**Background**
Offices, archives and workshops number invoices, tickets and job cards by hand, often thousands in a run. They need a hand-held, self-inking numbering stamp that prints a running seven-figure number and moves on by itself. We expect to sell 20,000 a year as a mid-priced professional tool: cost matters, but correct counting and long service matter more.

**Goals**
- Print seven figures, each at least 4.5 mm high, in a line no longer than 30 mm.
- Count upward by itself through a run of several thousand sheets. Setting the higher figures by hand between runs is acceptable.
- Let the user choose, without tools, whether each number prints once, twice, three or four times, or stays the same.
- Show the user where the number will land.
- Let the user set a number, and renew the ink supply with clean fingers, while the stamp holds itself in a safe position.
- Allow storage without the type resting in ink.

**Constraints**
- Height no more than 175 mm; mass no more than 500 g.
- The part that rests on the paper may cover no more than 70 mm across by 50 mm deep.
- No more than 40 N of hand force to bring the type to the paper.
- No damage when a user leans on it with 150 N, with or without paper under it.
- It must still print where the paper sags 0.3 mm below the stamp's foot.
- Service life of one million impressions, indoors, at 10 to 35 °C, with oil-based numbering ink.
- It mates with nothing but paper. No outside standard fixes its form.
- The maker builds small metal office machines and assembles them by hand at benches. Permanent tooling is affordable at this volume, but pieces may not need filing to fit, and bores as small as 2 mm can't be ground after hardening.

The designer's answer:

**Thirty millimetres, spent twice**

Seven figures in 30 mm allow a pitch of over 4 mm. I take seven type wheels at 3.9 mm pitch, with figures 2.45 mm wide and 5.3 mm high. The print is 6 × 3.9 + 2.45 = 25.9 mm long. With ten flat-faced figures on a wheel 31 mm across, the neighbours of the printing figure stay 1.4 mm above the paper.

The type has to be inked from below and then reach the paper through that same space. Turning the type over to a fixed pad is one way, but then the whole head must rotate, with its ratchets and detents, and it can't be fixed to a straight plunger. I keep the head upright and move the pad. The pad, its holder and its carrier need the room under the wheels, so the type rests 29.5 mm above the paper. The stroke is 30 mm, which takes the type 0.5 mm below the foot for sagging paper.

That stroke costs height twice, once inside the frame and once between frame and handle. The frame's top is at 74.5 mm; add 2 mm of collar flange, 30 mm of travel and a 52 mm handle, and I am at 158.5 mm, plus 0.2 mm for the plug's raised middle.

An 8 mm rod in a collar guides the head from above. Alone it wouldn't do: 0.2 mm of play over 7.1 mm of bearing becomes about 2 mm at type 70 mm below. So the ends of the wheel shaft also run in grooves in both legs, with 0.15 mm of play.

The main spring stands round the rod: 1 mm wire, 10.3 mm mean diameter, 22 active coils. Its rate is 81,500 / (8 × 10.3³ × 22) = 0.42 N/mm. Compressed 42 mm at rest and 72 mm at the bottom, it gives 18 and 31 N. The stress at the bottom is about 910 MPa with the curvature included.

**Getting the pad out of the way**

A pad that slides straight out smears the figures unless something lowers it first, which means cam tracks in both legs. I hang the carrier on two pivots instead, and two links from the wheel shaft turn it. The crank is 9 mm and the felt's middle lies 17.5 mm from the pivot, so at first the felt drops 17.5 / 9 = 1.9 times as fast as the type. It parts cleanly, swings to 94° and ends near 90°. During the stroke the pad reaches up to about 16 mm beyond the foot, on the side away from the user.

The felt is 5 mm thick and set to be squeezed 0.9 mm; play in the links may take 0.3 mm of that. It sits in a closed well in a polypropylene holder, which slides out of the carrier when two hooks are pinched.

The user's side of the base is open. Two pointers there stand 0.6 to 0.7 mm outside the ends of the print.

**Counting on the way up**

The stroke already moves the ratchets past the frame, so a pawl that swings on the frame's front flap needs no drive of its own. It slips over the teeth going down and holds one back over roughly the last 8.5 mm going up, which turns the wheel 36° and 2° more. A detent then drops in and settles the wheel. The alternative, a pawl on a swing round the wheel shaft, would control the wheel better on a violent return, but needs another moving frame and its linkage. I take the simpler pawl; its limit calls for a damper, which is still to come.

Tens carry by depth. Each ratchet has nine notches 0.7 mm deep and one deep one. Each pawl finger stands 3.6° behind its neighbour, which is 1.2 mm at the tip, so it touches nothing until all the lower fingers have sunk into deep notches. Seven fingers would need the first to sink 6 × 3.6° = 21.6°, about 7 mm, into a ratchet of 13.4 mm radius, nearly down to the 5 mm hub radius. Four fingers need about 3.6 mm. So four wheels count, and three are set by hand.

For repeats, three thin discs turn on the shaft beside the units wheel, with a deep notch at every second, third or fourth tooth. A feeler rides on the chosen disc and keeps the pawl off the wheels until a deep notch arrives. A lever on the flap shifts it in steps of 1.54 mm; two further positions give 1 and 0.

Ten detents share one dowel. Those of the discs lie 1.24 mm apart, too close for coil springs side by side, so one comb of 0.3 mm spring strip has a leaf for each. With the head up, the detents' heels stand at most 0.45 mm under the retainer plate, too little to let a tooth pass. A touch can't change the number.

A sliding catch enters either of two grooves in the rod and holds the head about 12 or 20 mm down. The first parks the pad off the type. The second frees both hands for setting wheels and changing the pad. Both lie below the counting part of the stroke.

**Dies, moulds and the bench**

At 20,000 a year, tooling pays. Frame, head, flap, lever and wheels are zinc die castings. The guides are milled, since draft would loosen them. The wheels are cored from both sides to keep them light, and four slides form the figures, whose flanks follow the slides. Flat steel pieces are stamped, and the detents are hardened. Pawl and feeler are small, three-dimensional and rubbed at every stroke, so they are metal injection moulded in 42CrMo4 and hardened. Their 2 mm bores can't be ground for a press fit afterwards, so the feeler's dowels are bonded. Handle, cap and sleeve are ABS; the collar is acetal. Dowels, shims, the lever's wave spring and all screws but the lever's own are bought.

Assembly starts with the head: rod riveted in, detents and their pin, wheels, discs and shims stacked, pad carrier and links held beside it, then the shaft pushed through, its set screw and the comb. In the upturned frame go catch, flap with pawl and feeler, retainer and lever. The head slides in from below; pivot strips and base close the frame. Collar, sleeve, spring, handle, cap and plug follow from above, and the pad last.

**Where it stands against the brief**

- Figures and line: met, 5.3 mm against 4.5 and 25.9 mm against 30. Leading zeros always print.
- Counting: met by the geometry within each ten thousand, to be tested. Missed where a run crosses one: 0009999 goes to 0000000 unless the fifth wheel is moved by hand. Before release the pawl must get fingers for all seven wheels, in finer steps. As each step must still exceed the 0.7 mm of a notch, the first finger sinks more than 6 × 0.7 = 4.2 mm; pawl and deep notches must be reshaped for that, and the full carry tried. Missed too if the handle is let go from the bottom: a carry or a repeat disc may overshoot, and the stop may dent the zinc teeth. The handle should rise under the hand; this needs testing. Before release the head must get a damper that acts only on the way up, proved by trial. Its place and its force have to be worked out, so that the spring's last 18 N still bring the head right to the top, where the count ends. The model still has the four-finger pawl with the deep notches to match, and no damper.
- Repeats: all five settings are there, without tools, but the lever is turned with the head in the lower lock.
- Sight of the print, setting, pad change and storage: met by the pointers and the two locks. Letting the head rise from a lock counts like any stroke, so for single numbers the user sets one lower. Parking from the top can thus skip a number, and with repeats the first may print too few times. Before release the locks need a way up that doesn't count, and the discs a mark to set them by. Clean fingers are to be tried.
- Height 158.7 mm of 175, mass about 430 g of 500, foot 61.4 × 42.5 mm of 70 × 50: met.
- Hand force: 31 N from the main spring, which leaves 9 N for friction, the pawl and the spring's tolerance. Not shown: these have to be worked out and measured.
- 150 N: with nothing under the type the handle lands on the collar over about 33 mm², or 5 MPa. On paper or a bare table, with all of it at mid-span between cheeks 33 mm apart, the 4.95 mm shaft sees 150 × 33 / 4 / 11.9 = 104 MPa. The head's zinc bridge, with a section modulus of about 17 mm³ beside the rod's hole, sees 73 MPa. ABS yields near 40 MPa, zinc near 200 and the shaft far higher; the complete stamp is to be tested.
- Sagging paper: met at nominal sizes, 0.5 mm less 0.05 mm of play. That leaves 0.15 mm for the tolerances from base to wheel; their chain has to be worked out, and the collar's flange thinned if it takes more.
- One million impressions: to be tested. The comb's leaf for the units wheel works just under its estimated fatigue limit, and the feeler's key pin is bonded over only 2.5 mm. Leaf and bond must both get longer. The main spring's 530 to 910 MPa must be checked for fatigue, and the wear of the zinc teeth estimated.
- Ink and 10 to 35 °C: warmth changes the collar's bore by 8.2 × 0.00011 × 15 = 0.01 mm, of 0.2 mm of play, so the rod stays free. How the ink prints at 10 °C, and what it does to plastics and bonds, is to be tested.
- Cost: not costed; tooling and piece prices have to be worked out.

design.py (build123d, millimetres) builds the pieces and their assembly, and ends with product, the parts list, where each made piece names the folder of its shop programs. Its other words: bodies: what moves as one, the first standing still; joins: how the copies of a body hold; joints: a tree, each at 0 in the pose drawn; after: joints that move first; holds_by: the pair that keeps a setting, or hand, or load; stops: copies that meet at the end of a range; loops: pins that close a linkage; followers: pushed along until they touch; springs: their two ends; order: each copy with the way it comes from, and how far; show: about six seconds of the product at work; pushed: stays until it is moved on; bends: pressed aside as the other moves; yearly: how many are made in a year; spec: the ratings, loads, sizes and flows of such a product; turn: leaves its place by turning; aside: pushed off its place meanwhile. Part 1 of 2:

FILE: design.py
"""Self-inking automatic numbering stamp with seven wheels and a repeat selector."""
from math import asin, cos, degrees, dist, hypot, radians, sin, tan

from build123d import *


DRAFT = 0.6
M2, M2_CLEAR, M2_DEPTH = 2, 2.2, 6

# Base and frame
BASE_T, BASE_X, BASE_FRONT, BASE_BACK = 1.5, 30.7, -19.5, 23
WINDOW_X, WINDOW_FRONT, WINDOW_BACK = 22.7, -3.7, 11
TOP, CEILING, LINTEL = 74.5, 72, 67
FRAME_FOOT, FRAME_TOP = (57.5, 35.4), (55, 34)
LEG_FOOT, LEG_TOP, SKIRT_Y = 23.8, 23.1, 14.5
BASE_SCREWS = [(x, y) for x in (-26.2, 26.2) for y in (-7, 14.8)]
SUNK_HEAD_D, SUNK_HEAD_H, SINK_D = 3.8, 1.2, 4.4  # ISO 7046 M2 head and its ISO 15065 countersink
GUIDE_X, GUIDE_W, GUIDE_TOP, GUIDE_RUN_OUT = 26, 5.1, 47, 10  # grooves for the shaft's ends
DOVETAIL_X, STRIP_GATE_Z, GATE_ROOM = GUIDE_X + 0.55, 3.5, 0.7  # a pocket in the dovetail's floor takes the vestige of the pivot strip's gate
RETAINER_T, TAP_CHAMFER = 1.2, 2.6  # the chamfer keeps the screws' heads off the frame

# Head and wheels. Angles on the wheels count from the front, upward
AXIS_Y, AXIS_Z = 4.5, 45
BORE, SHAFT_D = 5, 4.95
TYPE_R, RING_R = 15.5, 14.7
STROKE = AXIS_Z - TYPE_R + 0.5  # without paper the type reaches 0.5 below the base
WHEELS, PITCH, UNITS_X, RATCHET_W, PLAY = 7, 3.9, -11.4, 1.4, 0.02
WHEEL_HUB_R, WHEEL_WEB, WHEEL_RIM, RATCHET_RIM_R = 5, 0.8, 0.9, 11  # cored from both sides: a light wheel is less apt to run on ahead of the pawl
CORE_DRAFT, CORE_CORNER, RATCHET_CORE = 5, 0.4, (-122, 150)  # the ratchet's pocket ends on both sides of the deep notch
NUMBER = "0123458"
FIGURE_W, FIGURE_H, FIGURE_LINE = 2.45, 5.3, 0.75
TYPE_SLIDES = {-90: (9, 0, 1), 0: (2, 3), 90: (4, 5, 6), 180: (7, 8)}  # the flanks of these figures lie along that slide of the die
CHEEK_X, CHEEK_FOOT, CHEEK_BACK, BOSS_X = 19.7, -9.3, 8, 21.2
SET_SCREW_X, SET_SCREW_L, SHAFT_GROOVE = -18.7, 5, 0.4  # the groove puts the ratchets in line with the pawl
BRIDGE_FRONT, BRIDGE_BACK, BRIDGE_TAIL, BRIDGE_LOW, BRIDGE_TOP = -5.5, 11, 15, 16.2, LINTEL - RETAINER_T - AXIS_Z

# Counter. Points are (y, z) from the wheel shaft, with the head up
RATCHET_R, NOTCH, PAWL_AT = 13.4, 0.7, -17
DISC_R, DISC_NOTCH, FEELER_AT, DISC_T, DISC_BORE = 14.3, 0.9, -20, 0.7, 5.1
DISC_TEETH = {4: 8, 2: 8, 3: 9}  # by repeat, from the units wheel outward; then come the settings 1 and 0
LAND, POCKET, POCKET_ANGLE = 3, 0.7, 22  # each tooth rises by a ramp, on which its detent centres the wheel
OVERRUN = 2  # a ratchet is driven this far past its place, so that the detent surely drops in
SPACER_D, SPACER_T = 13, 0.8  # they part the discs, so that the feeler meets only one
SHIM_D, SHIM_T = 10, 0.5  # DIN 988; the right one is chosen to leave the stack 0.2 to 0.3 of end float
PAWL_PIVOT, PAWL_KEY, DOWEL_D, HUB_R, KEY_R = (-10.5, 15.5), (-17.5, 9), 2, 2.2, 1.8
PAWL_FINGERS, FINGER_W, PAWL_STEP, HOLD_OFF, PAWL_IN, PAWL_OUT = 4, 1, 3.6, 3, 11, -8.5
FEELER_W, FEELER_HUB_L, FEELER_PIN_L, KEY_PIN_L, PIVOT_HOLE = 2.5, 5, 28, 12, 2.05
DETENT_PIVOT, DETENT_HUB, DETENT_PIN_L, DETENT_T = (12.8, 13.5), 3, 40, 1.2
DETENT_PIN_HOLES = {1: DOWEL_D, -1: DOWEL_D - 0.02}  # the pin slips through the right cheek and is pressed into the left
HEEL_Y, LOCK_GAP = 6.2, 0.45  # with the head up, the retainer lets no detent rise far enough to pass a tooth
BAR_Y, BAR_Z, COMB_SCREWS = (16, 19), (2.5, 6.5), [(x, 4.5) for x in (-14, -2, 10)]
COMB_T, COMB_BEND, COMB_ROOT, COMB_KNEE, COMB_TOP = 0.3, 1.5, 7, 7.7, 20.4
LEAF_W, LEAF_TIP, DISC_LEAF_W, LEAF_ROOT_R = 3.2, 1.3, 1.1, (0.2, 0.3)  # the slots end round: beside a disc's leaf, and between those of the wheels
COMB_LEAN, COMB_PRELOAD = 18, 5  # degrees: as the leaves sit, and how much further they are bent

# Flap and selector, measured from the front of the flap's ears, in the plane of the flap
FLAP_Y, FLAP_Z, TILT = -14, 68.3, 10
FLAP_X, FLAP_W, FLAP_TOP, FLAP_LOW, FLAP_FACE, FLAP_BACK = -1.75, 18.6, 4, -31.8, -6.5, -2.6
KNUCKLE_Y, EAR_Y, EAR_T = -11.4, (-14.35, -10), 1.8
SLIDE_Z, SLIDE_H, SLIDE_T, SLIDE_END, SLIDE_CORNER, SLIDE_BEND = -18.5, 8.4, 1, 9.6, 1.5, 1.5
LIP, MOUTH, SLOT_PLAY = 0.8, 5.8, 0.2
LUG_X, LUG_T, TAIL_X, TAIL_END, SHELF_Z = (-9.9, 2.6), 2.2, -0.6, 0.3, -7.5  # bearings and stops of the pawl
LEVER_Z, LEVER_AT, LEVER_T, DETENT_R, DETENT, PIP_R = -10, 15, 1.4, 16.7, 0.3, 1.3
PIN_R, LEVER_PIN_D, LEVER_PIN_L = 8.3, 2.8, 3.1
LEVER_FLOOR, SHOULDER_D, SHOULDER_L, SCREW_D, SCREW_L, SCREW_RELIEF = 0.8, 3.5, 2.1, 2.5, 5.2, 1
SPRING_D, PAWL_SPRING_X, PAWL_SPRING_Z, PAWL_SPRING_Y = 3, -5.6, -9.3, (-4, 6)
FLAP_SCREWS = [(FLAP_X + x, -12.2) for x in (-14.4, 14.4)]
RETAINER_SCREWS = [(x, AXIS_Y) for x in (-12.5, 12.5)]

# Ink pad
PIVOT, CRANK = (-13, 29), 9
PAD_SWING, LINK_SWING = 94, 78.1  # as far as the stroke turns them
CARRIER_X, CARRIER_T, CARRIER_BEND, CARRIER_Z, CARRIER_Y = 21.4, 1.2, 1.6, 17.5, (-13.5, 7)
PIN_D, LINK_PIN_D, SPIGOT_D, RIVET_D, RIVET_H, LINK_T, LINK_W = 3, 4, 3, 4.3, 0.5, 0.8, 8.2
HOLDER_X, HOLDER_BACK, HOLDER_STEP, HOLDER_TOP, HOLDER_WALL = 18.6, 10, 26.3, 28, 1.5
PAD_L, PAD_W, PAD_T, PAD_SQUEEZE = 33.4, 8, 5, 0.9  # the play of the links takes 0.3 of the squeeze
PAD_GRIP = 0.8  # the felt is so much longer and wider than its pocket
HOOK_X, HOOK_T, HOOK_Y, HOOK_TIP, GRIP_W, GRIP_Y = 14, 1.3, (-1, 4), 7.5, 21, (2.1, 4)
BARB, TOE_W, TOE_Y, TOE_T = 0.5, 8, (-4.5, -2), 1.4

# Plunger and catch
ROD_D, ROD_TOP, ROD_SPIGOT, GROOVE_D, GROOVE_W = 8, 146, 5.5, 6.5, 2
LOCKS = (13, 21)  # to park the pad and to change it; both lie below the counting part of the stroke
COLLAR_D, COLLAR_T, COLLAR_FIT, COLLAR_TOP = 20.3, 2, 12.5, 80.3
SLEEVE_D, SLEEVE_L = 15.6, 35.3
HANDLE_Z, SEAM_Z, SEAM_R, RIM_R, HEIGHT = TOP + COLLAR_T + STROKE, 151, 18.2, 16, 158.5
SPRING_FOOT, SPRING_SEAT, HANDLE_FLOOR, WASHER_T, CAP_LIP = 82, 143, 2, 0.8, 2.6
PLUG_D, PLUG_T = 8.8, 1.2
PLUG_HOLE, PLUG_BARB_Z = 6.5, HEIGHT - 4.8
GATE_POST_X, GATE_POST_D = 8, 2.2  # the handle is gated on a post under the cap
CATCH_T, CATCH_W, CATCH_STEM, CATCH_Y, CATCH_BUTTON, CATCH_PLAY = 1.2, 14, 9, (-2.5, 22.5), 4.4, 0.5
CATCH_Z, CATCH_SPRING_Y, CATCH_SPRING_Z = LINTEL + 0.05, -8.7, LINTEL + 0.85
CATCH_LIFT = 0.9  # the rod lifts the catch in front of a ledge, so that a knock can't free it

LOW = (Align.CENTER, Align.CENTER, Align.MIN)
ALONG_X, BACKWARD, DOWNWARD = Plane.YZ.location, Rot(-90, 0, 0), Rot(180, 0, 0)


def polar(r, angle):
    return -r * cos(radians(angle)), r * sin(radians(angle))


def turned(point, angle, about=(0, 0)):
    v = (Vector(point) - Vector(about)).rotate(Axis.Z, angle) + Vector(about)
    return v.X, v.Y


NOTCH_X = (FLAP_X - FLAP_W / 2 - 0.08, FLAP_X + FLAP_W / 2 + 0.08)
SLIDE_Y = FLAP_FACE + LIP + (SLIDE_T + SLOT_PLAY) / 2
TRACK = DISC_T + SPACER_T + 2 * PLAY
SETTINGS = [degrees(asin(sin(radians(LEVER_AT)) + k * TRACK / PIN_R)) for k in range(-3, 2)]  # lever at 4, 2, 3, 1, 0
TRACKS = [UNITS_X + DISC_T / 2 - (k + 1) * TRACK for k in range(5)]
RATCHETS = [UNITS_X + RATCHET_W / 2 + k * PITCH for k in range(WHEELS)]
DISC_DETENTS = [TRACKS[1] + k * (DETENT_T + 2 * PLAY) for k in (1, 0, -1)]
SHIMS = (TRACKS[2] - DISC_T / 2 - PLAY - SHIM_T, UNITS_X + WHEELS * PITCH)
PAWL_TIP = polar(RATCHET_R - NOTCH, PAWL_AT)
FEELER_TIP = turned(polar(DISC_R - DISC_NOTCH, FEELER_AT), HOLD_OFF, PAWL_PIVOT)
BASE_TAPS, RETAINER_TAPS = [(x, y, BASE_T) for x, y in BASE_SCREWS], [(x, y, LINTEL) for x, y in RETAINER_SCREWS]
FLAP_TAPS, FLAP_TAP_DEPTH = [(x, y, LINTEL + EAR_T) for x, y in FLAP_SCREWS], 4.5
CATCH_TRAVEL, CATCH_TOP = CATCH_PLAY + (ROD_D - GROOVE_D) / 2, CATCH_Z + CATCH_T
LINK_PIN = (PIVOT[0] + CRANK, PIVOT[1])
LINK = Vector(LINK_PIN) - Vector(AXIS_Y, AXIS_Z)
FLOOR_Z = CARRIER_Z + CARRIER_T
PAD_Z = AXIS_Z - TYPE_R + PAD_SQUEEZE - PAD_T


def in_flap(y, z):
    """A point of the frame, in the flap's own y and z."""
    return turned((y - FLAP_Y, z - FLAP_Z), TILT)


def on_flap(point):
    """The same for a point beside the wheel shaft."""
    return in_flap(point[0] + AXIS_Y, point[1] + AXIS_Z)


def along(point, distance, angle):
    return point[0] + polar(distance, angle)[0], point[1] + polar(distance, angle)[1]


def share(a, b, part):
    return a[0] + part * (b[0] - a[0]), a[1] + part * (b[1] - a[1])


def outline(corners):
    """A face from corners (x, y) or (x, y, radius)."""
    with BuildSketch() as s:
        Polygon(*[c[:2] for c in corners], align=None)
        for x, y, radius in (c for c in corners if len(c) > 2):
            fillet(s.vertices().sort_by_distance((x, y))[0], radius)
    face = s.face()
    return face if face.normal_at().Z > 0 else -face


def mirrored(corners):
    return corners + [(-x, *rest) for x, *rest in reversed(corners)]


def between(x, y, mode=Mode.ADD):
    """A rectangle from x[0] to x[1] and y[0] to y[1]."""
    with Locations((sum(x) / 2, sum(y) / 2)):
        Rectangle(x[1] - x[0], y[1] - y[0], mode=mode)


def bent(points, thickness, radius):
    """The section of a strip whose middle runs through the points."""
    with BuildSketch() as s:
        with BuildLine():
            FilletPolyline(*points, radius=radius + thickness / 2)
        trace(line_width=thickness)
    return s.sketch


def lathe(corners):
    """Revolves corners (r, z) about z."""
    with BuildPart() as p:
        with BuildSketch(Plane.XZ):
            add(outline(corners))
        revolve()
    return p.part


def blank(corners, thickness, holes=()):
    """A flat piece with holes (x, y, d)."""
    with BuildPart() as p:
        with BuildSketch():
            add(outline(corners))
            for x, y, d in holes:
                with Locations((x, y)):
                    Circle(d / 2, mode=Mode.SUBTRACT)
        extrude(amount=thickness)
    return p.part


def rib(corners, x, width, root, taper=DRAFT):
    """A rib with this side view, which narrows both ways from the mould's parting at y = root."""
    with BuildPart() as p:
        with BuildSketch(Plane.XZ.offset(-root)), Locations((x, 0)):
            Rectangle(width, TOP)
        extrude(amount=15, both=True, taper=taper)
        with BuildSketch(Plane.YZ):
            add(outline(corners))
        extrude(amount=GUIDE_X, both=True, mode=Mode.INTERSECT)
    return p.part


def countersunk(plate, places):
    with BuildPart() as p:
        add(plate)
        with Locations(Plane.XY.reverse()), Locations([(x, -y) for x, y in places]):
            CounterSinkHole(M2_CLEAR / 2, SINK_D / 2, counter_sink_angle=90)
    return p.part


# ---------------------------------------------------------------- frame

def dovetail(play=0.0):
    """The groove in the right leg below the pad carrier's pivot."""
    mouth, floor = PIN_D / 2 + 0.6 - play, PIN_D / 2 + 1.2 - play
    with BuildPart() as p:
        for z, draw in ((BASE_T + play, 0), (PIVOT[1] - PIN_D / 2 - 0.05, 0.5)):
            with BuildSketch(Plane.XY.offset(z)), Locations((-draw, PIVOT[0])):
                x0, x1 = LEG_FOOT - 0.1 + 3 * play, DOVETAIL_X - play
                Polygon((x0, draw - mouth), (x1, draw - floor), (x1, floor - draw), (x0, mouth - draw), align=None)
        loft()
    return p.part


def frame_outside():
    with BuildPart() as p:
        for z, size in ((BASE_T, FRAME_FOOT), (TOP, FRAME_TOP)):
            with BuildSketch(Plane.XY.offset(z)):
                Rectangle(*size)
        loft()
        fillet(p.edges().filter_by_position(Axis.Z, BASE_T + 1, TOP + 1), 0.8)
    return p.part


def make_frame(machined=True):
    with BuildPart() as p:
        add(frame_outside())
        with BuildSketch(Plane.XZ):
            add(outline(mirrored([(LEG_FOOT, BASE_T), (LEG_TOP, LINTEL, 2.5)])))
        extrude(amount=FRAME_FOOT[1], both=True, mode=Mode.SUBTRACT)
        with BuildSketch(Plane.XY.offset(LINTEL - 3)):  # hollow top
            RectangleRounded(2 * LEG_TOP - 0.2, 2 * SKIRT_Y + 0.1, 1)
        extrude(amount=CEILING - LINTEL + 3, taper=1, mode=Mode.SUBTRACT)
        with BuildSketch(Plane.XY.offset(CEILING)):  # seats of the flap's ears
            for (x, y), side in zip(FLAP_SCREWS, (1, -1)):
                with Locations((x + side * 1.1, y - 0.3)):
                    RectangleRounded(7.4, 5.8, 1)
        extrude(amount=LINTEL + EAR_T - CEILING, taper=1)
        with BuildSketch(Plane.XY.offset(CEILING)):  # guides of the catch, housing of its spring
            for x in (-1, 1):
                with Locations((x * (CATCH_W / 2 + 1.1), AXIS_Y + 4.5)):
                    Rectangle(1.8, 13)
            between((-2.9, 2.9), (EAR_Y[1] + 0.1, CATCH_Y[0] - CATCH_TRAVEL - 0.2))
        extrude(amount=LINTEL - CEILING, taper=1)
        with Locations(RETAINER_TAPS):
            Cone(2.2, 2.35, CEILING - LINTEL, align=LOW)
        with BuildSketch(Plane.XY.offset(CEILING)), Locations((0, AXIS_Y)):
            Circle(COLLAR_FIT / 2 + 1.5)
        extrude(amount=CATCH_TOP + CATCH_LIFT - CEILING, taper=1)
        with BuildSketch(Plane.XY.offset(CEILING)):  # ledge behind the lifted catch
            between((-CATCH_W / 2 - 1, CATCH_W / 2 + 1), (SKIRT_Y - CATCH_TRAVEL + 0.2, SKIRT_Y + 1))
        extrude(amount=CATCH_TOP + 0.15 - CEILING, taper=1)
        with BuildSketch(Plane.XY.offset(TOP)):  # notch for the flap
            between(NOTCH_X, (-FRAME_FOOT[1], KNUCKLE_Y + 0.2))
        extrude(amount=LINTEL - TOP - 1, taper=-DRAFT, mode=Mode.SUBTRACT)
        with BuildSketch(Plane.XY.offset(LINTEL)):  # room for the catch's spring and stem
            between((-SPRING_D / 2 - 0.2, SPRING_D / 2 + 0.2), (CATCH_SPRING_Y, 0))
        extrude(amount=SPRING_D, mode=Mode.SUBTRACT)
        with Locations((0, FRAME_TOP[1] / 2, LINTEL)):
            Box(CATCH_STEM + 0.4, 8, CATCH_T + CATCH_LIFT + 0.2, align=LOW, mode=Mode.SUBTRACT)
        for side in (1, -1):
            for y in (-2.2, 10.2):  # flutes inside the legs
                for z, draw in ((BASE_T, 0), (LINTEL - 2, 1.3)):
                    with BuildSketch(Plane.XY.offset(z)), Locations((side * LEG_FOOT, y)):
                        RectangleRounded(5.2 - draw, 4 - draw, 1)
                loft(mode=Mode.SUBTRACT)
            add(dovetail() if side > 0 else dovetail().mirror(Plane.YZ), mode=Mode.SUBTRACT)
            with BuildSketch(Plane.XY.offset(BASE_T)), Locations((side * DOVETAIL_X, PIVOT[0])):
                RectangleRounded(2 * GATE_ROOM, 3.4, 0.5)
            extrude(amount=2 * (STRIP_GATE_Z - BASE_T), taper=1, mode=Mode.SUBTRACT)
        with BuildSketch(Plane.YZ), Locations((PIVOT[0], PIVOT[1] - 1)):
            SlotCenterToCenter(2, PIN_D + 0.2, rotation=90)
        extrude(amount=GUIDE_X, both=True, mode=Mode.SUBTRACT)
        if machined:
            with BuildSketch(Plane.XZ.offset(-AXIS_Y)):
                add(outline(mirrored([(GUIDE_X, 0), (GUIDE_X, GUIDE_TOP + GUIDE_RUN_OUT, GUIDE_RUN_OUT)])))
            extrude(amount=GUIDE_W / 2, both=True, mode=Mode.SUBTRACT)
            with Locations((0, AXIS_Y, TOP)):
                Hole(COLLAR_FIT / 2, TOP - LINTEL)
            with Locations(BASE_TAPS), Locations(DOWNWARD):
                Hole(M2 / 2, M2_DEPTH)
            with Locations(RETAINER_TAPS), Locations(DOWNWARD):
                CounterSinkHole(M2 / 2, TAP_CHAMFER / 2, M2_DEPTH, 90)
            with Locations(FLAP_TAPS), Locations(DOWNWARD):
                Hole(M2 / 2, FLAP_TAP_DEPTH)
    return p.part


def make_pivot_strip():  # holds the carrier's pivot at the top of its groove
    with BuildPart() as p:
        add(dovetail(play=0.12))
    return p.part


POINTERS = (UNITS_X + RATCHET_W - 0.7, UNITS_X + WHEELS * PITCH + 0.6)  # they mark the ends of the print


def base_side(side, pointer):
    corners = [(20, -8.7, 1), (22.3, BASE_FRONT, 1.5), (BASE_X, BASE_FRONT, 2.5), (BASE_X, BASE_BACK, 2.5), (pointer, BASE_BACK, 0.8),
               (pointer, WINDOW_BACK - 1.1, 0.5), (pointer + 2.2, WINDOW_BACK - 1.1, 0.5), (pointer + 2.7, WINDOW_BACK, 0.5),
               (WINDOW_X, WINDOW_BACK, 0.8), (WINDOW_X, WINDOW_FRONT, 0.8)]
    return [(side * x, y, r) for x, y, r in corners]


BASE = base_side(1, POINTERS[1]) + base_side(-1, -POINTERS[0])[::-1]


def make_base():
    return countersunk(blank(BASE, BASE_T), BASE_SCREWS)


def retainer_side(side, screw, notch):
    """Half of the outline, with an ear under the flap's ear."""
    edge, notch = screw[0] + side * 3.2, notch + side * 0.4
    return [(notch, -11.1, 0.6), (notch, -15.2, 0.6), (edge, -15.2, 1), (edge, SKIRT_Y + 1, 1.5)]


RETAINER = retainer_side(1, FLAP_SCREWS[1], NOTCH_X[1]) + retainer_side(-1, FLAP_SCREWS[0], NOTCH_X[0])[::-1]
RETAINER_HOLES = [(0, AXIS_Y, ROD_D + 0.6), *[(x, y, M2_CLEAR) for x, y in FLAP_SCREWS + RETAINER_SCREWS]]
RETAINER_SLOT = [(x, y, 0.4) for x, y in mirrored([(1.25, CATCH_SPRING_Y - 0.4), (1.25, CATCH_Y[0] + 0.4)])]  # narrower than the spring that lies in it


def make_retainer():  # shuts in the catch, stops the head and locks the detents
    with BuildPart() as p:
        add(countersunk(blank(RETAINER, RETAINER_T, RETAINER_HOLES), RETAINER_SCREWS))
        add(blank(RETAINER_SLOT, RETAINER_T), mode=Mode.SUBTRACT)
    return p.part


def catch_outline(end):
    return mirrored([(0.75, CATCH_Y[0] - 2, 0.6), (0.75, CATCH_Y[0]), (CATCH_W / 2, CATCH_Y[0], 3), (CATCH_W / 2, SKIRT_Y, 0.3),
                     (CATCH_STEM / 2, SKIRT_Y), (CATCH_STEM / 2, end)])


CATCH_HOLE = (0, AXIS_Y, ROD_D + 2 * CATCH_PLAY)


def make_catch():
    with BuildPart() as p:
        with BuildSketch(Plane.YZ):
            y = CATCH_Y[1] - CATCH_T / 2
            add(bent([(CATCH_Y[0] - 2, CATCH_T / 2), (y, CATCH_T / 2), (y, CATCH_BUTTON)], CATCH_T, CATCH_T))
        extrude(amount=CATCH_W, both=True)
        add(blank(catch_outline(CATCH_Y[1] + 1), 2 * CATCH_BUTTON, [CATCH_HOLE]), mode=Mode.INTERSECT)
    return p.part


# ---------------------------------------------------------------- plunger

# outside diameter, wire, active coils, fitted and free length
SPRINGS = {"Main spring": (11.3, 1, 22, SPRING_SEAT - SPRING_FOOT, 103),
           "Pawl spring": (SPRING_D, 0.4, 9, PAWL_SPRING_Y[1] - PAWL_SPRING_Y[0], 14),
           "Catch spring": (SPRING_D, 0.35, 8, CATCH_Y[0] - CATCH_SPRING_Y, 9.2)}


def make_spring(name):  # the coil's outline at the fitted length
    outer, wire, _, fitted, _ = SPRINGS[name]
    with BuildPart() as p:
        Cylinder(outer / 2, fitted, align=LOW)
        Hole(outer / 2 - wire)
    return p.part

def make_collar():  # the main spring holds it in its seat, through the sleeve
    bore, fit, low = ROD_D / 2 + 0.1, COLLAR_FIT / 2 - 0.04, CATCH_TOP + CATCH_LIFT + 0.2
    return lathe([(bore, low), (fit, low, 0.5), (fit, TOP), (COLLAR_D / 2, TOP), (COLLAR_D / 2, TOP + COLLAR_T, 0.3),
                  (fit, TOP + COLLAR_T), (fit - 0.15, COLLAR_TOP), (bore + 0.15, COLLAR_TOP), (bore, TOP + COLLAR_T)])

def make_sleeve():
    r, fit, bore, floor = SLEEVE_D / 2, COLLAR_FIT / 2 + 0.15, ROD_D / 2 + 0.3, SPRING_FOOT - TOP - COLLAR_T
    return lathe([(fit, 0), (r - 0.6, 0), (r, 0.6), (r - 0.45, SLEEVE_L, 0.5), (fit - 0.15, SLEEVE_L),
                  (fit - 0.55, floor), (bore, floor), (bore, floor - 1), (fit - 0.15, floor - 1, 0.3)])  # the main spring stands on this floor and holds it down


ROD_LOW, ROD_SHOULDER = AXIS_Z + BRIDGE_LOW, AXIS_Z + BRIDGE_TOP
ROD_GROOVES = [CATCH_Z + lock for lock in LOCKS]
ROD_END_D, ROD_SINK, ROD_PROUD, ROD_CHAMFER, ROD_TAP = ROD_SPIGOT - 0.05, 1.2, 0.7, 0.5, 10
GROOVE_RAMP = (ROD_D - GROOVE_D) / 2  # the upper flank, at 45 degrees, drives the catch down and out


def make_rod(riveted=True):  # the knurled spigot swells in the bridge and fills its countersink
    r, spigot = ROD_D / 2, (ROD_SPIGOT if riveted else ROD_END_D) / 2
    end = [(0, ROD_LOW), (spigot + ROD_SINK, ROD_LOW), (spigot, ROD_LOW + ROD_SINK)] if riveted else [(0, ROD_LOW - ROD_PROUD), (spigot, ROD_LOW - ROD_PROUD)]
    grooves = [c for z in ROD_GROOVES for c in ((r, z), (GROOVE_D / 2, z), (GROOVE_D / 2, z + GROOVE_W), (r, z + GROOVE_W + GROOVE_RAMP))]
    return lathe([*end, (spigot, ROD_SHOULDER), (r, ROD_SHOULDER), *grooves, (r, ROD_TOP - ROD_CHAMFER), (r - ROD_CHAMFER, ROD_TOP),
                  (2, ROD_TOP), (2, ROD_TOP - ROD_TAP), (0, ROD_TOP - ROD_TAP)])


def make_handle():
    mouth, socket, floor = SLEEVE_D / 2 + 0.25, ROD_D / 2 + 0.03, ROD_TOP + HANDLE_FLOOR
    with BuildPart() as p:
        add(lathe([(mouth, HANDLE_Z), (mouth + 1, HANDLE_Z, 0.4), (11.1, 131.8), (17, 142.3), (SEAM_R, SEAM_Z),
                   (RIM_R, SEAM_Z), (RIM_R, SEAM_Z - CAP_LIP), (15, 143, 3), (11, 135.5, 0.5), (9.8, 135.5, 0.5),  # hollow
                   (9.6, SPRING_SEAT + 2, 1), (socket + 2, SPRING_SEAT + 2, 0.5), (socket + 1.9, floor, 0.5), (2.2, floor), (2.2, ROD_TOP),
                   (socket, ROD_TOP), (socket, SPRING_SEAT), (mouth - 0.4, SPRING_SEAT, 1)]))
        with BuildSketch(Plane.XY.offset(SEAM_Z)), Locations((GATE_POST_X, 0)):
            Circle(GATE_POST_D / 2)
        extrude(amount=SPRING_SEAT + 1 - SEAM_Z, taper=-1)
    return p.part


def make_cap():
    lip, stem, boss = RIM_R - 0.1, PLUG_HOLE / 2, PLUG_BARB_Z + 0.2
    return lathe([(lip - 1.3, SEAM_Z - CAP_LIP), (lip - 0.05, SEAM_Z - CAP_LIP, 0.4), (lip, SEAM_Z), (SEAM_R, SEAM_Z), (SEAM_R - 0.1, HEIGHT - 2, 5),
                  (PLUG_D / 2, HEIGHT), (PLUG_D / 2, HEIGHT - PLUG_T), (stem, HEIGHT - PLUG_T), (stem, boss), (stem + 1.5, boss),
                  (stem + 1.8, HEIGHT - 2.4, 0.5), (lip - 1.4, HEIGHT - 3.8, 2.5)])


def make_plug():  # covers the hole for the driver of the handle's screw
    r, stem, under, tip = PLUG_D / 2 - 0.08, PLUG_HOLE / 2 - 0.05, HEIGHT - PLUG_T, PLUG_BARB_Z - 1.1
    with BuildPart() as p:
        add(lathe([(stem, under), (stem, PLUG_BARB_Z), (stem + 0.4, PLUG_BARB_Z), (stem + 0.4, PLUG_BARB_Z - 0.2),  # two barbed prongs
                   (stem - 0.15, tip), (stem - 0.7, tip), (stem - 0.8, under)]))
        Box(PLUG_D, 2.4, 2 * HEIGHT, mode=Mode.INTERSECT)
        add(lathe([(0, HEIGHT + 0.2), (r, HEIGHT), (r, under), (0, under)]))
    return p.part


# ---------------------------------------------------------------- head, about the wheel shaft

RAMP = [(BRIDGE_FRONT, 15.5), (-13.2, 5, 8)]  # at setting 0 the feeler rides on this edge of the left cheek


def head_window():
    """The room between the cheeks. It opens toward the front, and is higher over the discs' detents."""
    draw, top = (BAR_Y[1] - SHIM_D / 2) * tan(radians(DRAFT)), BRIDGE_LOW - BAR_Y[1] * tan(radians(DRAFT))
    left, right, step = SHIMS[0] - PLAY + draw, SHIMS[1] + SHIM_T + PLAY - draw, DISC_DETENTS[0] + DETENT_T / 2 + 0.05
    with BuildPart() as p:
        with BuildSketch(Plane.XZ.offset(-BAR_Y[1])):
            add(outline([(left, -TYPE_R), (left, top + 1.2), (step, top + 1.2), (step, top), (right, top), (right, -TYPE_R)]))
        extrude(amount=BAR_Y[1] + TYPE_R, taper=-DRAFT)
    return p.part


def make_head(machined=True):
    with BuildPart() as p:
        with BuildSketch(Plane.XZ):
            add(outline(mirrored([(CHEEK_X, CHEEK_FOOT), (CHEEK_X, BRIDGE_TOP, 1)])))
        extrude(amount=BAR_Y[1], both=True, taper=DRAFT)
        with BuildSketch(Plane.YZ):
            add(outline([(BRIDGE_FRONT, CHEEK_FOOT), (CHEEK_BACK, CHEEK_FOOT, 5), (CHEEK_BACK, BAR_Z[0] - 0.2), (BAR_Y[1], BAR_Z[0]), (BAR_Y[1], BAR_Z[1] + 1, 1),
                         (BRIDGE_TAIL, BRIDGE_LOW + 1.3, 1), (BRIDGE_BACK, BRIDGE_LOW + 2), (BRIDGE_BACK, BRIDGE_TOP), (BRIDGE_FRONT, BRIDGE_TOP)]))
        extrude(amount=CHEEK_X, both=True, mode=Mode.INTERSECT)
        toe = [(-12.4, -3.9), (-14.4, -4.2, 1), (-14.4, CHEEK_FOOT + 0.3, 2.5), (BRIDGE_FRONT, CHEEK_FOOT + 0.1)]
        for x, front in (((-CHEEK_X, TRACKS[4] + DISC_T / 2), [*RAMP, (RAMP[1][0], CHEEK_FOOT + 0.3, 2.5), toe[-1]]),
                         ((SHIMS[1] + SHIM_T + 0.1, CHEEK_X), [(BRIDGE_FRONT, BRIDGE_TOP - 1), (-14.3, BRIDGE_TOP - 1.2), *toe])):
            add(rib(front, sum(x) / 2, x[1] - x[0], 0))
        for side in (1, -1):  # the links run against these bosses
            with BuildSketch(Plane.YZ.offset(side * (CHEEK_X - 1))):
                Circle(LINK_W / 2)
            extrude(amount=side * (BOSS_X - CHEEK_X + 1))
        with BuildSketch(Plane.XZ), Locations((SET_SCREW_X, 0)):  # boss of the set screw
            Circle(2.35)
        extrude(amount=-CHEEK_BACK, taper=1.5)
        add(head_window(), mode=Mode.SUBTRACT)
        with BuildSketch(Plane.XZ.offset(-BAR_Y[1])):  # bar for the comb
            between((1 - CHEEK_X, CHEEK_X - 1), BAR_Z)
        extrude(amount=BAR_Y[1] - BAR_Y[0], taper=1)
        with BuildSketch(Plane.XZ.offset(0.4 - HEEL_Y)):  # slots that guide the detents
            for x, width in ((TRACKS[1], 3 * DETENT_T + 4 * PLAY), *[(x, DETENT_T) for x in RATCHETS]):
                between((x - width / 2 - 0.04, x + width / 2 + 0.04), (TYPE_R, BRIDGE_TOP + 1))
        extrude(amount=HEEL_Y - BAR_Y[1], taper=-DRAFT, mode=Mode.SUBTRACT)
        if machined:
            Cylinder(BORE / 2, 2 * BOSS_X, rotation=(0, 90, 0), mode=Mode.SUBTRACT)
            for side, size in DETENT_PIN_HOLES.items():
                with Locations(Plane((side * CHEEK_X, *DETENT_PIVOT), z_dir=(side, 0, 0))):
                    Hole(size / 2, CHEEK_X)
            with Locations(Plane((SET_SCREW_X, CHEEK_BACK, 0), z_dir=(0, 1, 0))):
                Hole(M2 / 2, CHEEK_BACK)
            with Locations(Plane.XY.offset(BRIDGE_LOW).reverse()):
                CounterSinkHole(ROD_SPIGOT / 2, ROD_SPIGOT / 2 + ROD_SINK, BRIDGE_TOP - BRIDGE_LOW, 90)
            with Locations([Plane((x, BAR_Y[1], z), z_dir=(0, 1, 0)) for x, z in COMB_SCREWS]):
                Hole(M2 / 2, BAR_Y[1] - BAR_Y[0])
    return p.part


SHAFT_L = 2 * GUIDE_X - 0.1
SHAFT_HALF = [(SHAFT_D / 2 - depth, x) for x, depth in (  # groove for the set screw, chamfer; it goes in either way round
    (-SET_SCREW_X - 0.9, 0), (-SET_SCREW_X - 0.9 + SHAFT_GROOVE, SHAFT_GROOVE), (-SET_SCREW_X + 0.9 - SHAFT_GROOVE, SHAFT_GROOVE),
    (-SET_SCREW_X + 0.9, 0), (SHAFT_L / 2 - 0.8, 0), (SHAFT_L / 2, 0.45))]
SHAFT_PROFILE = [(r, -x) for r, x in reversed(SHAFT_HALF)] + SHAFT_HALF


def make_shaft():
    return lathe([(0, -SHAFT_L / 2), *SHAFT_PROFILE, (0, SHAFT_L / 2)])


def notch(teeth, r, depth, at, hook):
    """One notch of a ratchet, at the end of its drive: the tooth's tip, its root, and foot and crest of the next tooth's ramp."""
    back = 360 / teeth - LAND
    crest = polar(r, at + hook + back)
    foot = along(crest, POCKET / sin(radians(POCKET_ANGLE)), at + hook + back / 2 - 90 - POCKET_ANGLE)
    return [polar(r, at + hook), polar(r - depth, at), foot, crest]


def disc_notch(teeth, room=0.1):
    """A disc's notch has a round floor, on which the feeler holds the pawl off."""
    tip, root, *ramp = notch(teeth, DISC_R, DISC_NOTCH, FEELER_AT, 2)
    return [tip, root, polar(DISC_R - DISC_NOTCH + room, FEELER_AT + 180 / teeth - LAND), *ramp]


WHEEL_NOTCH = notch(10, RATCHET_R, NOTCH, PAWL_AT, 0.6)


def ratchet(teeth, shallow, tool, every):
    """Corners of a ratchet. Every so many notches, a deep one lets the tool sink to the pawl's stop."""
    deep = [shallow[0], *[turned(tool, swing, PAWL_PIVOT) for swing in (PAWL_STEP + 1, PAWL_IN + 3.5)], shallow[-1]]
    return [turned(c, -360 * k / teeth - OVERRUN) for k in range(teeth) for c in (shallow if k % every else deep)]


def figure(n):
    """Face of one figure: strokes through two points are straight, through three an arc."""
    a, b = (FIGURE_W - FIGURE_LINE) / 2, (FIGURE_H - FIGURE_LINE) / 2
    strokes = {1: [[(-0.7, 0.55), (0.3, 1)], [(0.3, 1), (0.3, -1)]],
               2: [[(-1, 0.55), (0, 1), (0.85, 0.33)], [(0.85, 0.33), (-1, -1)], [(-1, -1), (1, -1)]],
               3: [[(-1, 1), (0.9, 1)], [(0.9, 1), (-0.3, 0.13)], [(-0.3, 0.13), (1, -0.45), (-1, -0.85)]],
               4: [[(-0.1, 1), (-1, -0.45)], [(-1, -0.45), (1, -0.45)], [(0.6, 0.05), (0.6, -1)]],
               5: [[(0.9, 1), (-0.8, 1)], [(-0.8, 1), (-0.8, 0.1)], [(-0.8, 0.1), (1, -0.4), (-1, -0.87)]],
               6: [[(-0.87, -0.19), (0.35, 1)]],
               7: [[(-1, 1), (1, 1)], [(1, 1), (-0.4, -1)]],
               9: [[(0.87, 0.19), (-0.35, -1)]]}
    loops = {0: [(0, 1)], 6: [(-0.48, 0.52)], 8: [(-0.48, 0.52), (0.52, 0.48)], 9: [(0.48, 0.52)]}  # middle, half height
    with BuildSketch() as s:
        for middle, half in loops.get(n, []):
            with Locations((0, middle * b)):
                SlotOverall(2 * half * b + FIGURE_LINE, FIGURE_W, rotation=90)
                SlotOverall(2 * half * b - FIGURE_LINE, FIGURE_W - 2 * FIGURE_LINE, rotation=90, mode=Mode.SUBTRACT)
        for stroke in strokes.get(n, []):
            points = [(x * a, y * b) for x, y in stroke]
            SlotArc(Edge.make_line(*points) if len(points) == 2 else Edge.make_three_point_arc(*points), FIGURE_LINE)
    return s.face()


def wheel_pockets(width):
    """The rooms that the die cores out: a bow inside the ratchet, and a ring under the figures."""
    floor, rim = RATCHET_W + WHEEL_WEB, RING_R - WHEEL_RIM
    draw = (width - floor) * tan(radians(CORE_DRAFT))
    with BuildPart() as p:
        with BuildSketch(Plane.YZ):
            SlotArc(Edge.make_circle((WHEEL_HUB_R + RATCHET_RIM_R) / 2, start_angle=RATCHET_CORE[0], end_angle=RATCHET_CORE[1]), RATCHET_RIM_R - WHEEL_HUB_R)
        extrude(amount=RATCHET_W, taper=CORE_DRAFT)
        fillet(p.faces().sort_by(Axis.X)[-1].edges(), CORE_CORNER)
        add(ALONG_X * lathe([(WHEEL_HUB_R, width), (WHEEL_HUB_R + draw, floor, CORE_CORNER), (rim - draw, floor, CORE_CORNER), (rim, width)]))
    return p.part


def make_wheel(machined=True):  # plain figures without a sinking zero
    width = PITCH - PLAY
    with BuildPart() as p:
        with BuildSketch(Plane.YZ):
            add(outline(ratchet(10, WHEEL_NOTCH, PAWL_TIP, 10)))
        extrude(amount=RATCHET_W)
        with BuildSketch(Plane.YZ.offset(RATCHET_W)):
            Circle(RING_R)
        extrude(amount=width - RATCHET_W)
        for way, figures in TYPE_SLIDES.items():
            for n in figures:
                at = Vector((RATCHET_W + width) / 2, *polar(TYPE_R, 36 * n - 90))
                with BuildSketch(Plane(at, x_dir=(-1, 0, 0), z_dir=(0, -at.Y, -at.Z))):
                    add(figure(n))
                extrude(amount=2, dir=(0, *polar(-1, way)))
        add(wheel_pockets(width), mode=Mode.SUBTRACT)
        if machined:
            Cylinder(BORE / 2, 2 * PITCH, rotation=(0, 90, 0), mode=Mode.SUBTRACT)
    return p.part


def disc_outline(repeat):
    return ratchet(DISC_TEETH[repeat], disc_notch(DISC_TEETH[repeat]), FEELER_TIP, repeat)


def make_disc(repeat):
    return blank(disc_outline(repeat), DISC_T, [(0, 0, DISC_BORE)])


def make_ring(bore, outer, thickness):
    return lathe([(bore / 2, 0), (outer / 2, 0), (outer / 2, thickness), (bore / 2, thickness)])


def make_spacer():
    return make_ring(DISC_BORE, SPACER_D, SPACER_T)


def on_leaf(z, off=0.0):
    """A point of a leaf of the comb, so far in front of its middle."""
    return BAR_Y[1] + COMB_T / 2 - (z - COMB_KNEE) * tan(radians(COMB_LEAN)) - off / cos(radians(COMB_LEAN)), z


def detent_outline(corners, angle, nose):
    """A detent whose toe stands behind the tooth at this angle and whose shoe lies on the next ramp; above are its heel, and its tail for the leaf."""
    tip, root, *floor, foot, crest = [turned(c, -angle - OVERRUN) for c in corners]
    (y, z), arm, top = DETENT_PIVOT, dist(tip, DETENT_PIVOT), BRIDGE_TOP - LOCK_GAP
    toe = [turned(tip, degrees(down / arm), DETENT_PIVOT) for down in (-nose, dist(tip, root) - 0.2)]
    return [toe[0], tip, toe[1], *floor, share(crest, foot, 0.9), share(crest, foot, -0.35), (y - 1.6, z - DETENT_HUB, 2),
            (y + DETENT_HUB, z - DETENT_HUB, 2.5), (y + DETENT_HUB, z + 1, 5), on_leaf(top - 1.3, COMB_T / 2), on_leaf(top - 0.6, COMB_T / 2), (HEEL_Y + 3, top - 1, 0.6),
            (HEEL_Y + 1.6, top, 0.4), (HEEL_Y, top, 0.3), (HEEL_Y, hypot(*tip) + 1.1, 0.6)]


DETENTS = {"Wheel detent": detent_outline(WHEEL_NOTCH, 3 * 36, 0.2),
           **{name: detent_outline(disc_notch(DISC_TEETH[n], 0.35), 2 * 360 / DISC_TEETH[n], 1) for name, n in (("Disc detent", 2), ("Triplicate detent", 3))}}
DETENT_HOLE = (*DETENT_PIVOT, PIVOT_HOLE)


def make_detent(name):
    return blank(DETENTS[name], DETENT_T, [DETENT_HOLE])


# left edge, width at the root and at the tip, and the radius at the root on the left and on the right
LEAVES = [*[(x - DISC_LEAF_W / 2, DISC_LEAF_W, DISC_LEAF_W, LEAF_ROOT_R[0], LEAF_ROOT_R[0]) for x in TRACKS[2::-1]],
          *[(x - 0.9, LEAF_W, LEAF_TIP, LEAF_ROOT_R[k > 0], LEAF_ROOT_R[1]) for k, x in enumerate(RATCHETS)]]


def comb_outline(end):
    """The comb from the front, with leaves that end at this height. Those of the wheels taper, so that they bend along their whole length."""
    leaves = [c for x, root, tip, left, right in LEAVES for c in ((x, COMB_ROOT, left), (x, end), (x + tip, end), (x + root, COMB_ROOT, right))]
    return [(leaves[0][0], BAR_Z[0]), *leaves[1:-1], leaves[-1][:2], (leaves[-1][0], BAR_Z[0])]


def make_detent_comb():
    with BuildPart() as p:
        with BuildSketch(Plane.YZ):
            add(bent([(on_leaf(COMB_KNEE)[0], BAR_Z[0]), on_leaf(COMB_KNEE), on_leaf(COMB_TOP)], COMB_T, COMB_BEND))
        extrude(amount=CHEEK_X, both=True)
        with BuildSketch(Plane.XZ):
            add(outline(comb_outline(COMB_TOP + COMB_T / 2)))
            with Locations(COMB_SCREWS):
                Circle(M2_CLEAR / 2, mode=Mode.SUBTRACT)
        extrude(amount=-BAR_Y[1] - 1, mode=Mode.INTERSECT)
    return p.part


# ---------------------------------------------------------------- flap, pawl and selector, in the flap's own sizes

ON_FACE = Plane.XZ.offset(-FLAP_FACE).location * Pos(0, LEVER_Z)  # at the lever's screw, z outward
HUB, KEY = on_flap(PAWL_PIVOT), on_flap(PAWL_KEY)
TAIL = [HUB, turned((HUB[0], SHELF_Z), -PAWL_IN, HUB), turned((TAIL_END, SHELF_Z), -PAWL_IN, HUB), (TAIL_END, HUB[1] + HUB_R - 0.2), (HUB[0], HUB[1] + HUB_R - 0.1)]
EAR = [in_flap(y, z) for y, z in ((EAR_Y[0], LINTEL), (EAR_Y[1], LINTEL), (EAR_Y[1], LINTEL + EAR_T), (EAR_Y[0], LINTEL + EAR_T))]
FLAP_REAR = [(FLAP_BACK, EAR[0][1] - 0.4), *EAR[:3], in_flap(KNUCKLE_Y, CEILING - 0.3), in_flap(KNUCKLE_Y, TOP)]
EAR_HOLES = [(x, *in_flap(y, LINTEL)) for x, y in FLAP_SCREWS]
UPWARD = (0, *turned((0, 1), TILT))

def make_flap(machined=True):  # it stands still on its ears, and carries the pawl
    front, roof = in_flap(-FRAME_TOP[1] / 2, TOP), turned(TAIL[3], PAWL_OUT, HUB)[1]
    (y, z), r = HUB, HUB_R + 0.3
    with BuildPart() as p:
        add(rib([(FLAP_FACE, FLAP_LOW), (FLAP_BACK, FLAP_LOW), *FLAP_REAR, (*front, 0.8),
                 (front[0] + 0.2, FLAP_TOP + 0.1), (FLAP_FACE, FLAP_TOP, 0.3)], FLAP_X, FLAP_W, EAR[1][0]))
        add(rib(EAR, FLAP_X, FLAP_SCREWS[1][0] - FLAP_SCREWS[0][0] + 5, EAR[1][0]))
        for x in LUG_X:  # the pawl's bearings, and the roof and shelf on which its tail stops
            add(rib([(FLAP_BACK, z - r - 0.3), (y + r, z - r, r - 0.2), (y + r, z + r - 0.2, r - 0.2), (FLAP_BACK, roof + 0.4)], x, LUG_T, FLAP_BACK))
        with BuildSketch(Plane.XZ.offset(-FLAP_BACK)):
            between((LUG_X[0] - LUG_T / 2, LUG_X[1] + LUG_T / 2), (roof - 0.03, 1))
            between((TAIL_X - 1.6, LUG_X[1]), (SHELF_Z - 1.5, SHELF_Z + 0.03))
        extrude(amount=FLAP_BACK - TAIL_END - 2, taper=DRAFT)
        with BuildSketch(Plane.XZ.offset(-FLAP_BACK)), Locations((0, LEVER_Z)):  # boss of the screw
            Circle(SCREW_D)
        extrude(amount=-1.5)
        with BuildSketch(Plane.XZ.offset(2.5)), Locations((FLAP_X, 3.4)):  # core
            RectangleRounded(FLAP_W - 4, 2.6, 1)
        extrude(amount=-7, taper=-2, mode=Mode.SUBTRACT)
        with BuildSketch(Plane.XZ.offset(-PAWL_SPRING_Y[0])), Locations((PAWL_SPRING_X, PAWL_SPRING_Z)):
            Circle(SPRING_D / 2 + 0.1)
        extrude(amount=PAWL_SPRING_Y[0] - FLAP_BACK, taper=-2, mode=Mode.SUBTRACT)
        with Locations((FLAP_X, FLAP_FACE, SLIDE_Z)):
            Box(FLAP_W + 1, 2 * (LIP + (SLIDE_T + SLOT_PLAY if machined else 0.7)), MOUTH, mode=Mode.SUBTRACT)
        with BuildSketch(ON_FACE):  # the lever's pin stops at the ends of this slot
            SlotArc(Edge.make_circle(PIN_R, start_angle=-90 - SETTINGS[-1], end_angle=-90 - SETTINGS[0]), LEVER_PIN_D + 0.3)
        extrude(amount=FLAP_BACK - FLAP_FACE, dir=(0, 1, 0), mode=Mode.SUBTRACT)
        for angle in SETTINGS:  # ticks and dimples
            with Locations(ON_FACE * Rot(0, 0, -angle)):
                with Locations((0, 11, 0)):
                    Box(0.4, 3, 0.5, mode=Mode.SUBTRACT)
                with Locations((0, -DETENT_R, PIP_R - DETENT - 0.05)):
                    Sphere(PIP_R, mode=Mode.SUBTRACT)
        with Locations(ON_FACE):  # relief for the run-out of the screw's thread
            Hole(SCREW_D / 2 + 0.06, SCREW_RELIEF)
        if machined:
            with Locations((FLAP_X, SLIDE_Y, SLIDE_Z)):
                Box(FLAP_W + 1, SLIDE_T + SLOT_PLAY, SLIDE_H + SLOT_PLAY, mode=Mode.SUBTRACT)
            with Locations(ON_FACE):
                Hole(SCREW_D / 2, 6)
            with Locations((FLAP_X, *HUB)):
                Cylinder(PIVOT_HOLE / 2, FLAP_W + 1, rotation=(0, 90, 0), mode=Mode.SUBTRACT)
            with Locations([Plane(at, z_dir=UPWARD).reverse() for at in EAR_HOLES]):
                Hole(M2_CLEAR / 2, EAR_T + 1)
    return p.part


def finger(tip, out=0.0):
    """Side view of a finger that reaches round the ratchet's teeth, so many degrees further out than the tip given. The tip has a flat land."""
    tip = along(turned(tip, -out, PAWL_PIVOT), 0.06, 45)
    knee, bend = [turned(c, -out / 2, PAWL_PIVOT) for c in ((-19.5, 1.5), (-17.1, 2.8))]
    y, z = PAWL_KEY
    return [on_flap(c) for c in ((y - 1.5, z), knee, along(tip, 0.3, 5), tip, along(tip, 0.45, 74), bend, (y + 1.5, z))]


PAWL_SIDES, FEELER_SIDE = [finger(PAWL_TIP, k * PAWL_STEP) for k in range(PAWL_FINGERS)], finger(FEELER_TIP)
PAWL_X = (RATCHETS[0] - FINGER_W / 2, LUG_X[0] + LUG_T / 2 - 0.05, LUG_X[1] - LUG_T / 2 + 0.05)


def arm():
    """Side view of pawl and feeler, from their pivot to the key pin."""
    across = (Vector(KEY) - Vector(HUB)).normalized().rotate(Axis.Z, 90)
    with BuildSketch() as s:
        for centre, r in ((HUB, HUB_R), (KEY, KEY_R)):
            with Locations(centre):
                Circle(r)
        add(outline([tuple(Vector(c) + across * w)[:2] for c, w in ((HUB, 1.2), (KEY, 1.2), (KEY, 0.1 - KEY_R), (HUB, 0.1 - HUB_R))]))
    return s.sketch


def pinned(body, diameters):
    with BuildPart() as p:
        add(body)
        for centre, d in zip((HUB, KEY), diameters):
            with Locations((0, *centre)):
                Cylinder(d / 2, 2 * GUIDE_X, rotation=(0, 90, 0), mode=Mode.SUBTRACT)
    return p.part


PAWL_HOLES, FEELER_HOLES = (DOWEL_D + 0.1, DOWEL_D + 0.1), (PIVOT_HOLE, PIVOT_HOLE)


def make_pawl(machined=True):  # light, so that it follows the teeth at any speed
    with BuildPart() as p:
        with BuildSketch(Plane.YZ.offset(PAWL_X[1])):
            add(arm())
        extrude(amount=PAWL_X[2] - PAWL_X[1])
        with BuildSketch(Plane.YZ.offset(PAWL_X[0])), Locations(KEY):
            Circle(KEY_R)
        extrude(amount=PAWL_X[1] - PAWL_X[0])
        add(rib(TAIL, TAIL_X, 2, HUB[0]))
        for corners, x in zip(PAWL_SIDES, RATCHETS):  # the narrow tips find their way between the figures
            add(rib(corners, x, FINGER_W, KEY[0], 1.2))
        with BuildSketch(Plane.XZ.offset(-PAWL_SPRING_Y[1])), Locations((PAWL_SPRING_X, PAWL_SPRING_Z)):
            Circle(SPRING_D / 2 + 0.1)
        extrude(amount=5, taper=-8, mode=Mode.SUBTRACT)
    return pinned(p.part, PAWL_HOLES) if machined else p.part


def make_feeler(machined=True):  # swings with the pawl, and slides along it on its two pins
    (y, z), gap = KEY, SLIDE_T + 0.1
    with BuildPart() as p:
        with BuildSketch(Plane.YZ):
            add(arm())
        extrude(amount=FEELER_W / 2, both=True)
        with BuildSketch(Plane.YZ.offset(FEELER_W / 2)), Locations(HUB):  # long seat for the pawl's pivot
            Circle(HUB_R)
        extrude(amount=-FEELER_HUB_L)
        add(rib(FEELER_SIDE, 0, FINGER_W, y))
        for side in (1, -1):  # the fork that the slide's leg stands in
            add(rib([(y, z - KEY_R + 0.1), (y, z + KEY_R - 0.1), (y - 5.8, z + KEY_R - 0.2, 0.5), (y - 5.8, z - KEY_R + 0.2, 0.5)],
                    side * (FEELER_W + gap) / 4, (FEELER_W - gap) / 2, y, 0.5))
    return pinned(p.part, FEELER_HOLES) if machined else p.part


def leg_outline():
    """Side view of the slide's leg, from the end of its bend."""
    start, top, low = SLIDE_Y + SLIDE_T / 2 + SLIDE_BEND + 0.3, SLIDE_Z + SLIDE_H / 2, SLIDE_Z - SLIDE_H / 2
    return [(start, top), (start + 1, top + 1.5, 0.5), (0.3, top + 1.5, 0.5), (-0.6, -30.5, 0.8), (start, -30.5, 0.5), (start, low)]


SLIDE_SLOT = (-PIN_R * sin(radians(LEVER_AT)), LEVER_Z - PIN_R + 0.45, 1.2, LEVER_PIN_D + 0.1)  # x, z, run, width


def make_slide():
    with BuildPart() as p:
        with BuildSketch():
            add(bent([(SLIDE_END, SLIDE_Y), (TRACKS[3], SLIDE_Y), (TRACKS[3], 12)], SLIDE_T, SLIDE_BEND))
        extrude(amount=FLAP_LOW)
        with BuildSketch(Plane.YZ):
            add(outline([(FLAP_FACE, SLIDE_Z + SLIDE_H / 2), *leg_outline(), (FLAP_FACE, SLIDE_Z - SLIDE_H / 2)]))
        extrude(amount=CHEEK_X, both=True, mode=Mode.INTERSECT)
        fillet(p.edges().filter_by(Axis.Y).group_by(Axis.X)[-1], SLIDE_CORNER)
        with BuildSketch(Plane.XZ), Locations(SLIDE_SLOT[:2]):
            SlotCenterToCenter(*SLIDE_SLOT[2:], rotation=90)
        extrude(amount=-FLAP_FACE, mode=Mode.SUBTRACT)
    return p.part


def make_lever():
    with BuildPart() as p:
        with BuildSketch():
            add(outline(mirrored([(3.6, -27.8, 1), (4.8, 0, 15), (3, 13, 0.8), (1.7, 13, 0.3), (1.7, 9, 0.4)])))
        extrude(amount=LEVER_T)
        Cone(4.7, 4.5, LEVER_T + 1.1, align=LOW)
        with Locations((0, 0, LEVER_T + 1.1)):
            CounterBoreHole(SHOULDER_D / 2 + 0.06, 3.8, LEVER_T + 1.1 - LEVER_FLOOR)
        with Locations((0, -PIN_R, -LEVER_PIN_L)):  # drives the slide
            Cylinder(LEVER_PIN_D / 2, LEVER_PIN_L, align=LOW)
        with BuildSketch(Plane.YZ), Locations((-DETENT_R, PIP_R - DETENT)):  # pip that holds the setting
            Circle(PIP_R)
            between((0, PIP_R), (-PIP_R, -PIP_R / 2), mode=Mode.INTERSECT)
        revolve(axis=Axis((0, -DETENT_R, 0), (0, 0, 1)))
    return p.part


SCREW_HEAD_R, SCREW_HEAD_H, SCREW_DOME, SCREW_SLOT = 3.6, 1.6, 0.8, (1, 0.8)


def make_lever_screw():
    top = SHOULDER_L + SCREW_HEAD_H
    with BuildPart() as p:
        with BuildSketch(Plane.XZ):
            with BuildLine():
                Polyline((0, top), (0, -SCREW_L), (SCREW_D / 2, -SCREW_L), (SCREW_D / 2, 0), (SHOULDER_D / 2, 0), (SHOULDER_D / 2, SHOULDER_L),
                         (SCREW_HEAD_R, SHOULDER_L), (SCREW_HEAD_R, top - SCREW_DOME))
                TangentArc((0, top), (SCREW_HEAD_R, top - SCREW_DOME), tangent=(1, 0))
            make_face()
        revolve()
        with Locations((0, 0, top)):
            Box(3 * SCREW_HEAD_R, SCREW_SLOT[0], 2 * SCREW_SLOT[1], mode=Mode.SUBTRACT)
    return p.part


# ---------------------------------------------------------------- ink pad

ARM = [(CARRIER_Y[0], 22, 3), (PIVOT[0] - 3, PIVOT[1] - 2, 3), (PIVOT[0] - 3, PIVOT[1] + 3, 2.5), (LINK_PIN[0] + 2.5, PIVOT[1] + 3, 3), (CARRIER_Y[1], 22, 2)]
HOOK_OUT = HOOK_X + HOOK_T / 2 - 0.05
# the holder slides in from behind: barbs for its hooks, tongues that stop its grip and key it, a slot for its toe
CARRIER_NOTCH = mirrored([(HOOK_OUT + 0.7, CARRIER_Y[1] + 0.5), (HOOK_OUT - BARB, HOOK_Y[1] + 0.7, 1), (HOOK_OUT - BARB, HOOK_Y[1]), (HOOK_OUT + 0.1, HOOK_Y[1]),
                          (HOOK_OUT + 0.1, HOOK_Y[0] - 0.2, 0.4), (HOOK_X - 1.5, HOOK_Y[0] - 0.2, 0.4), (HOOK_X - 1.5, GRIP_Y[0], 0.6),
                          (TOE_W / 2 + 0.1, GRIP_Y[0], 1), (TOE_W / 2 + 0.1, TOE_Y[1] - 0.2, 0.3)])
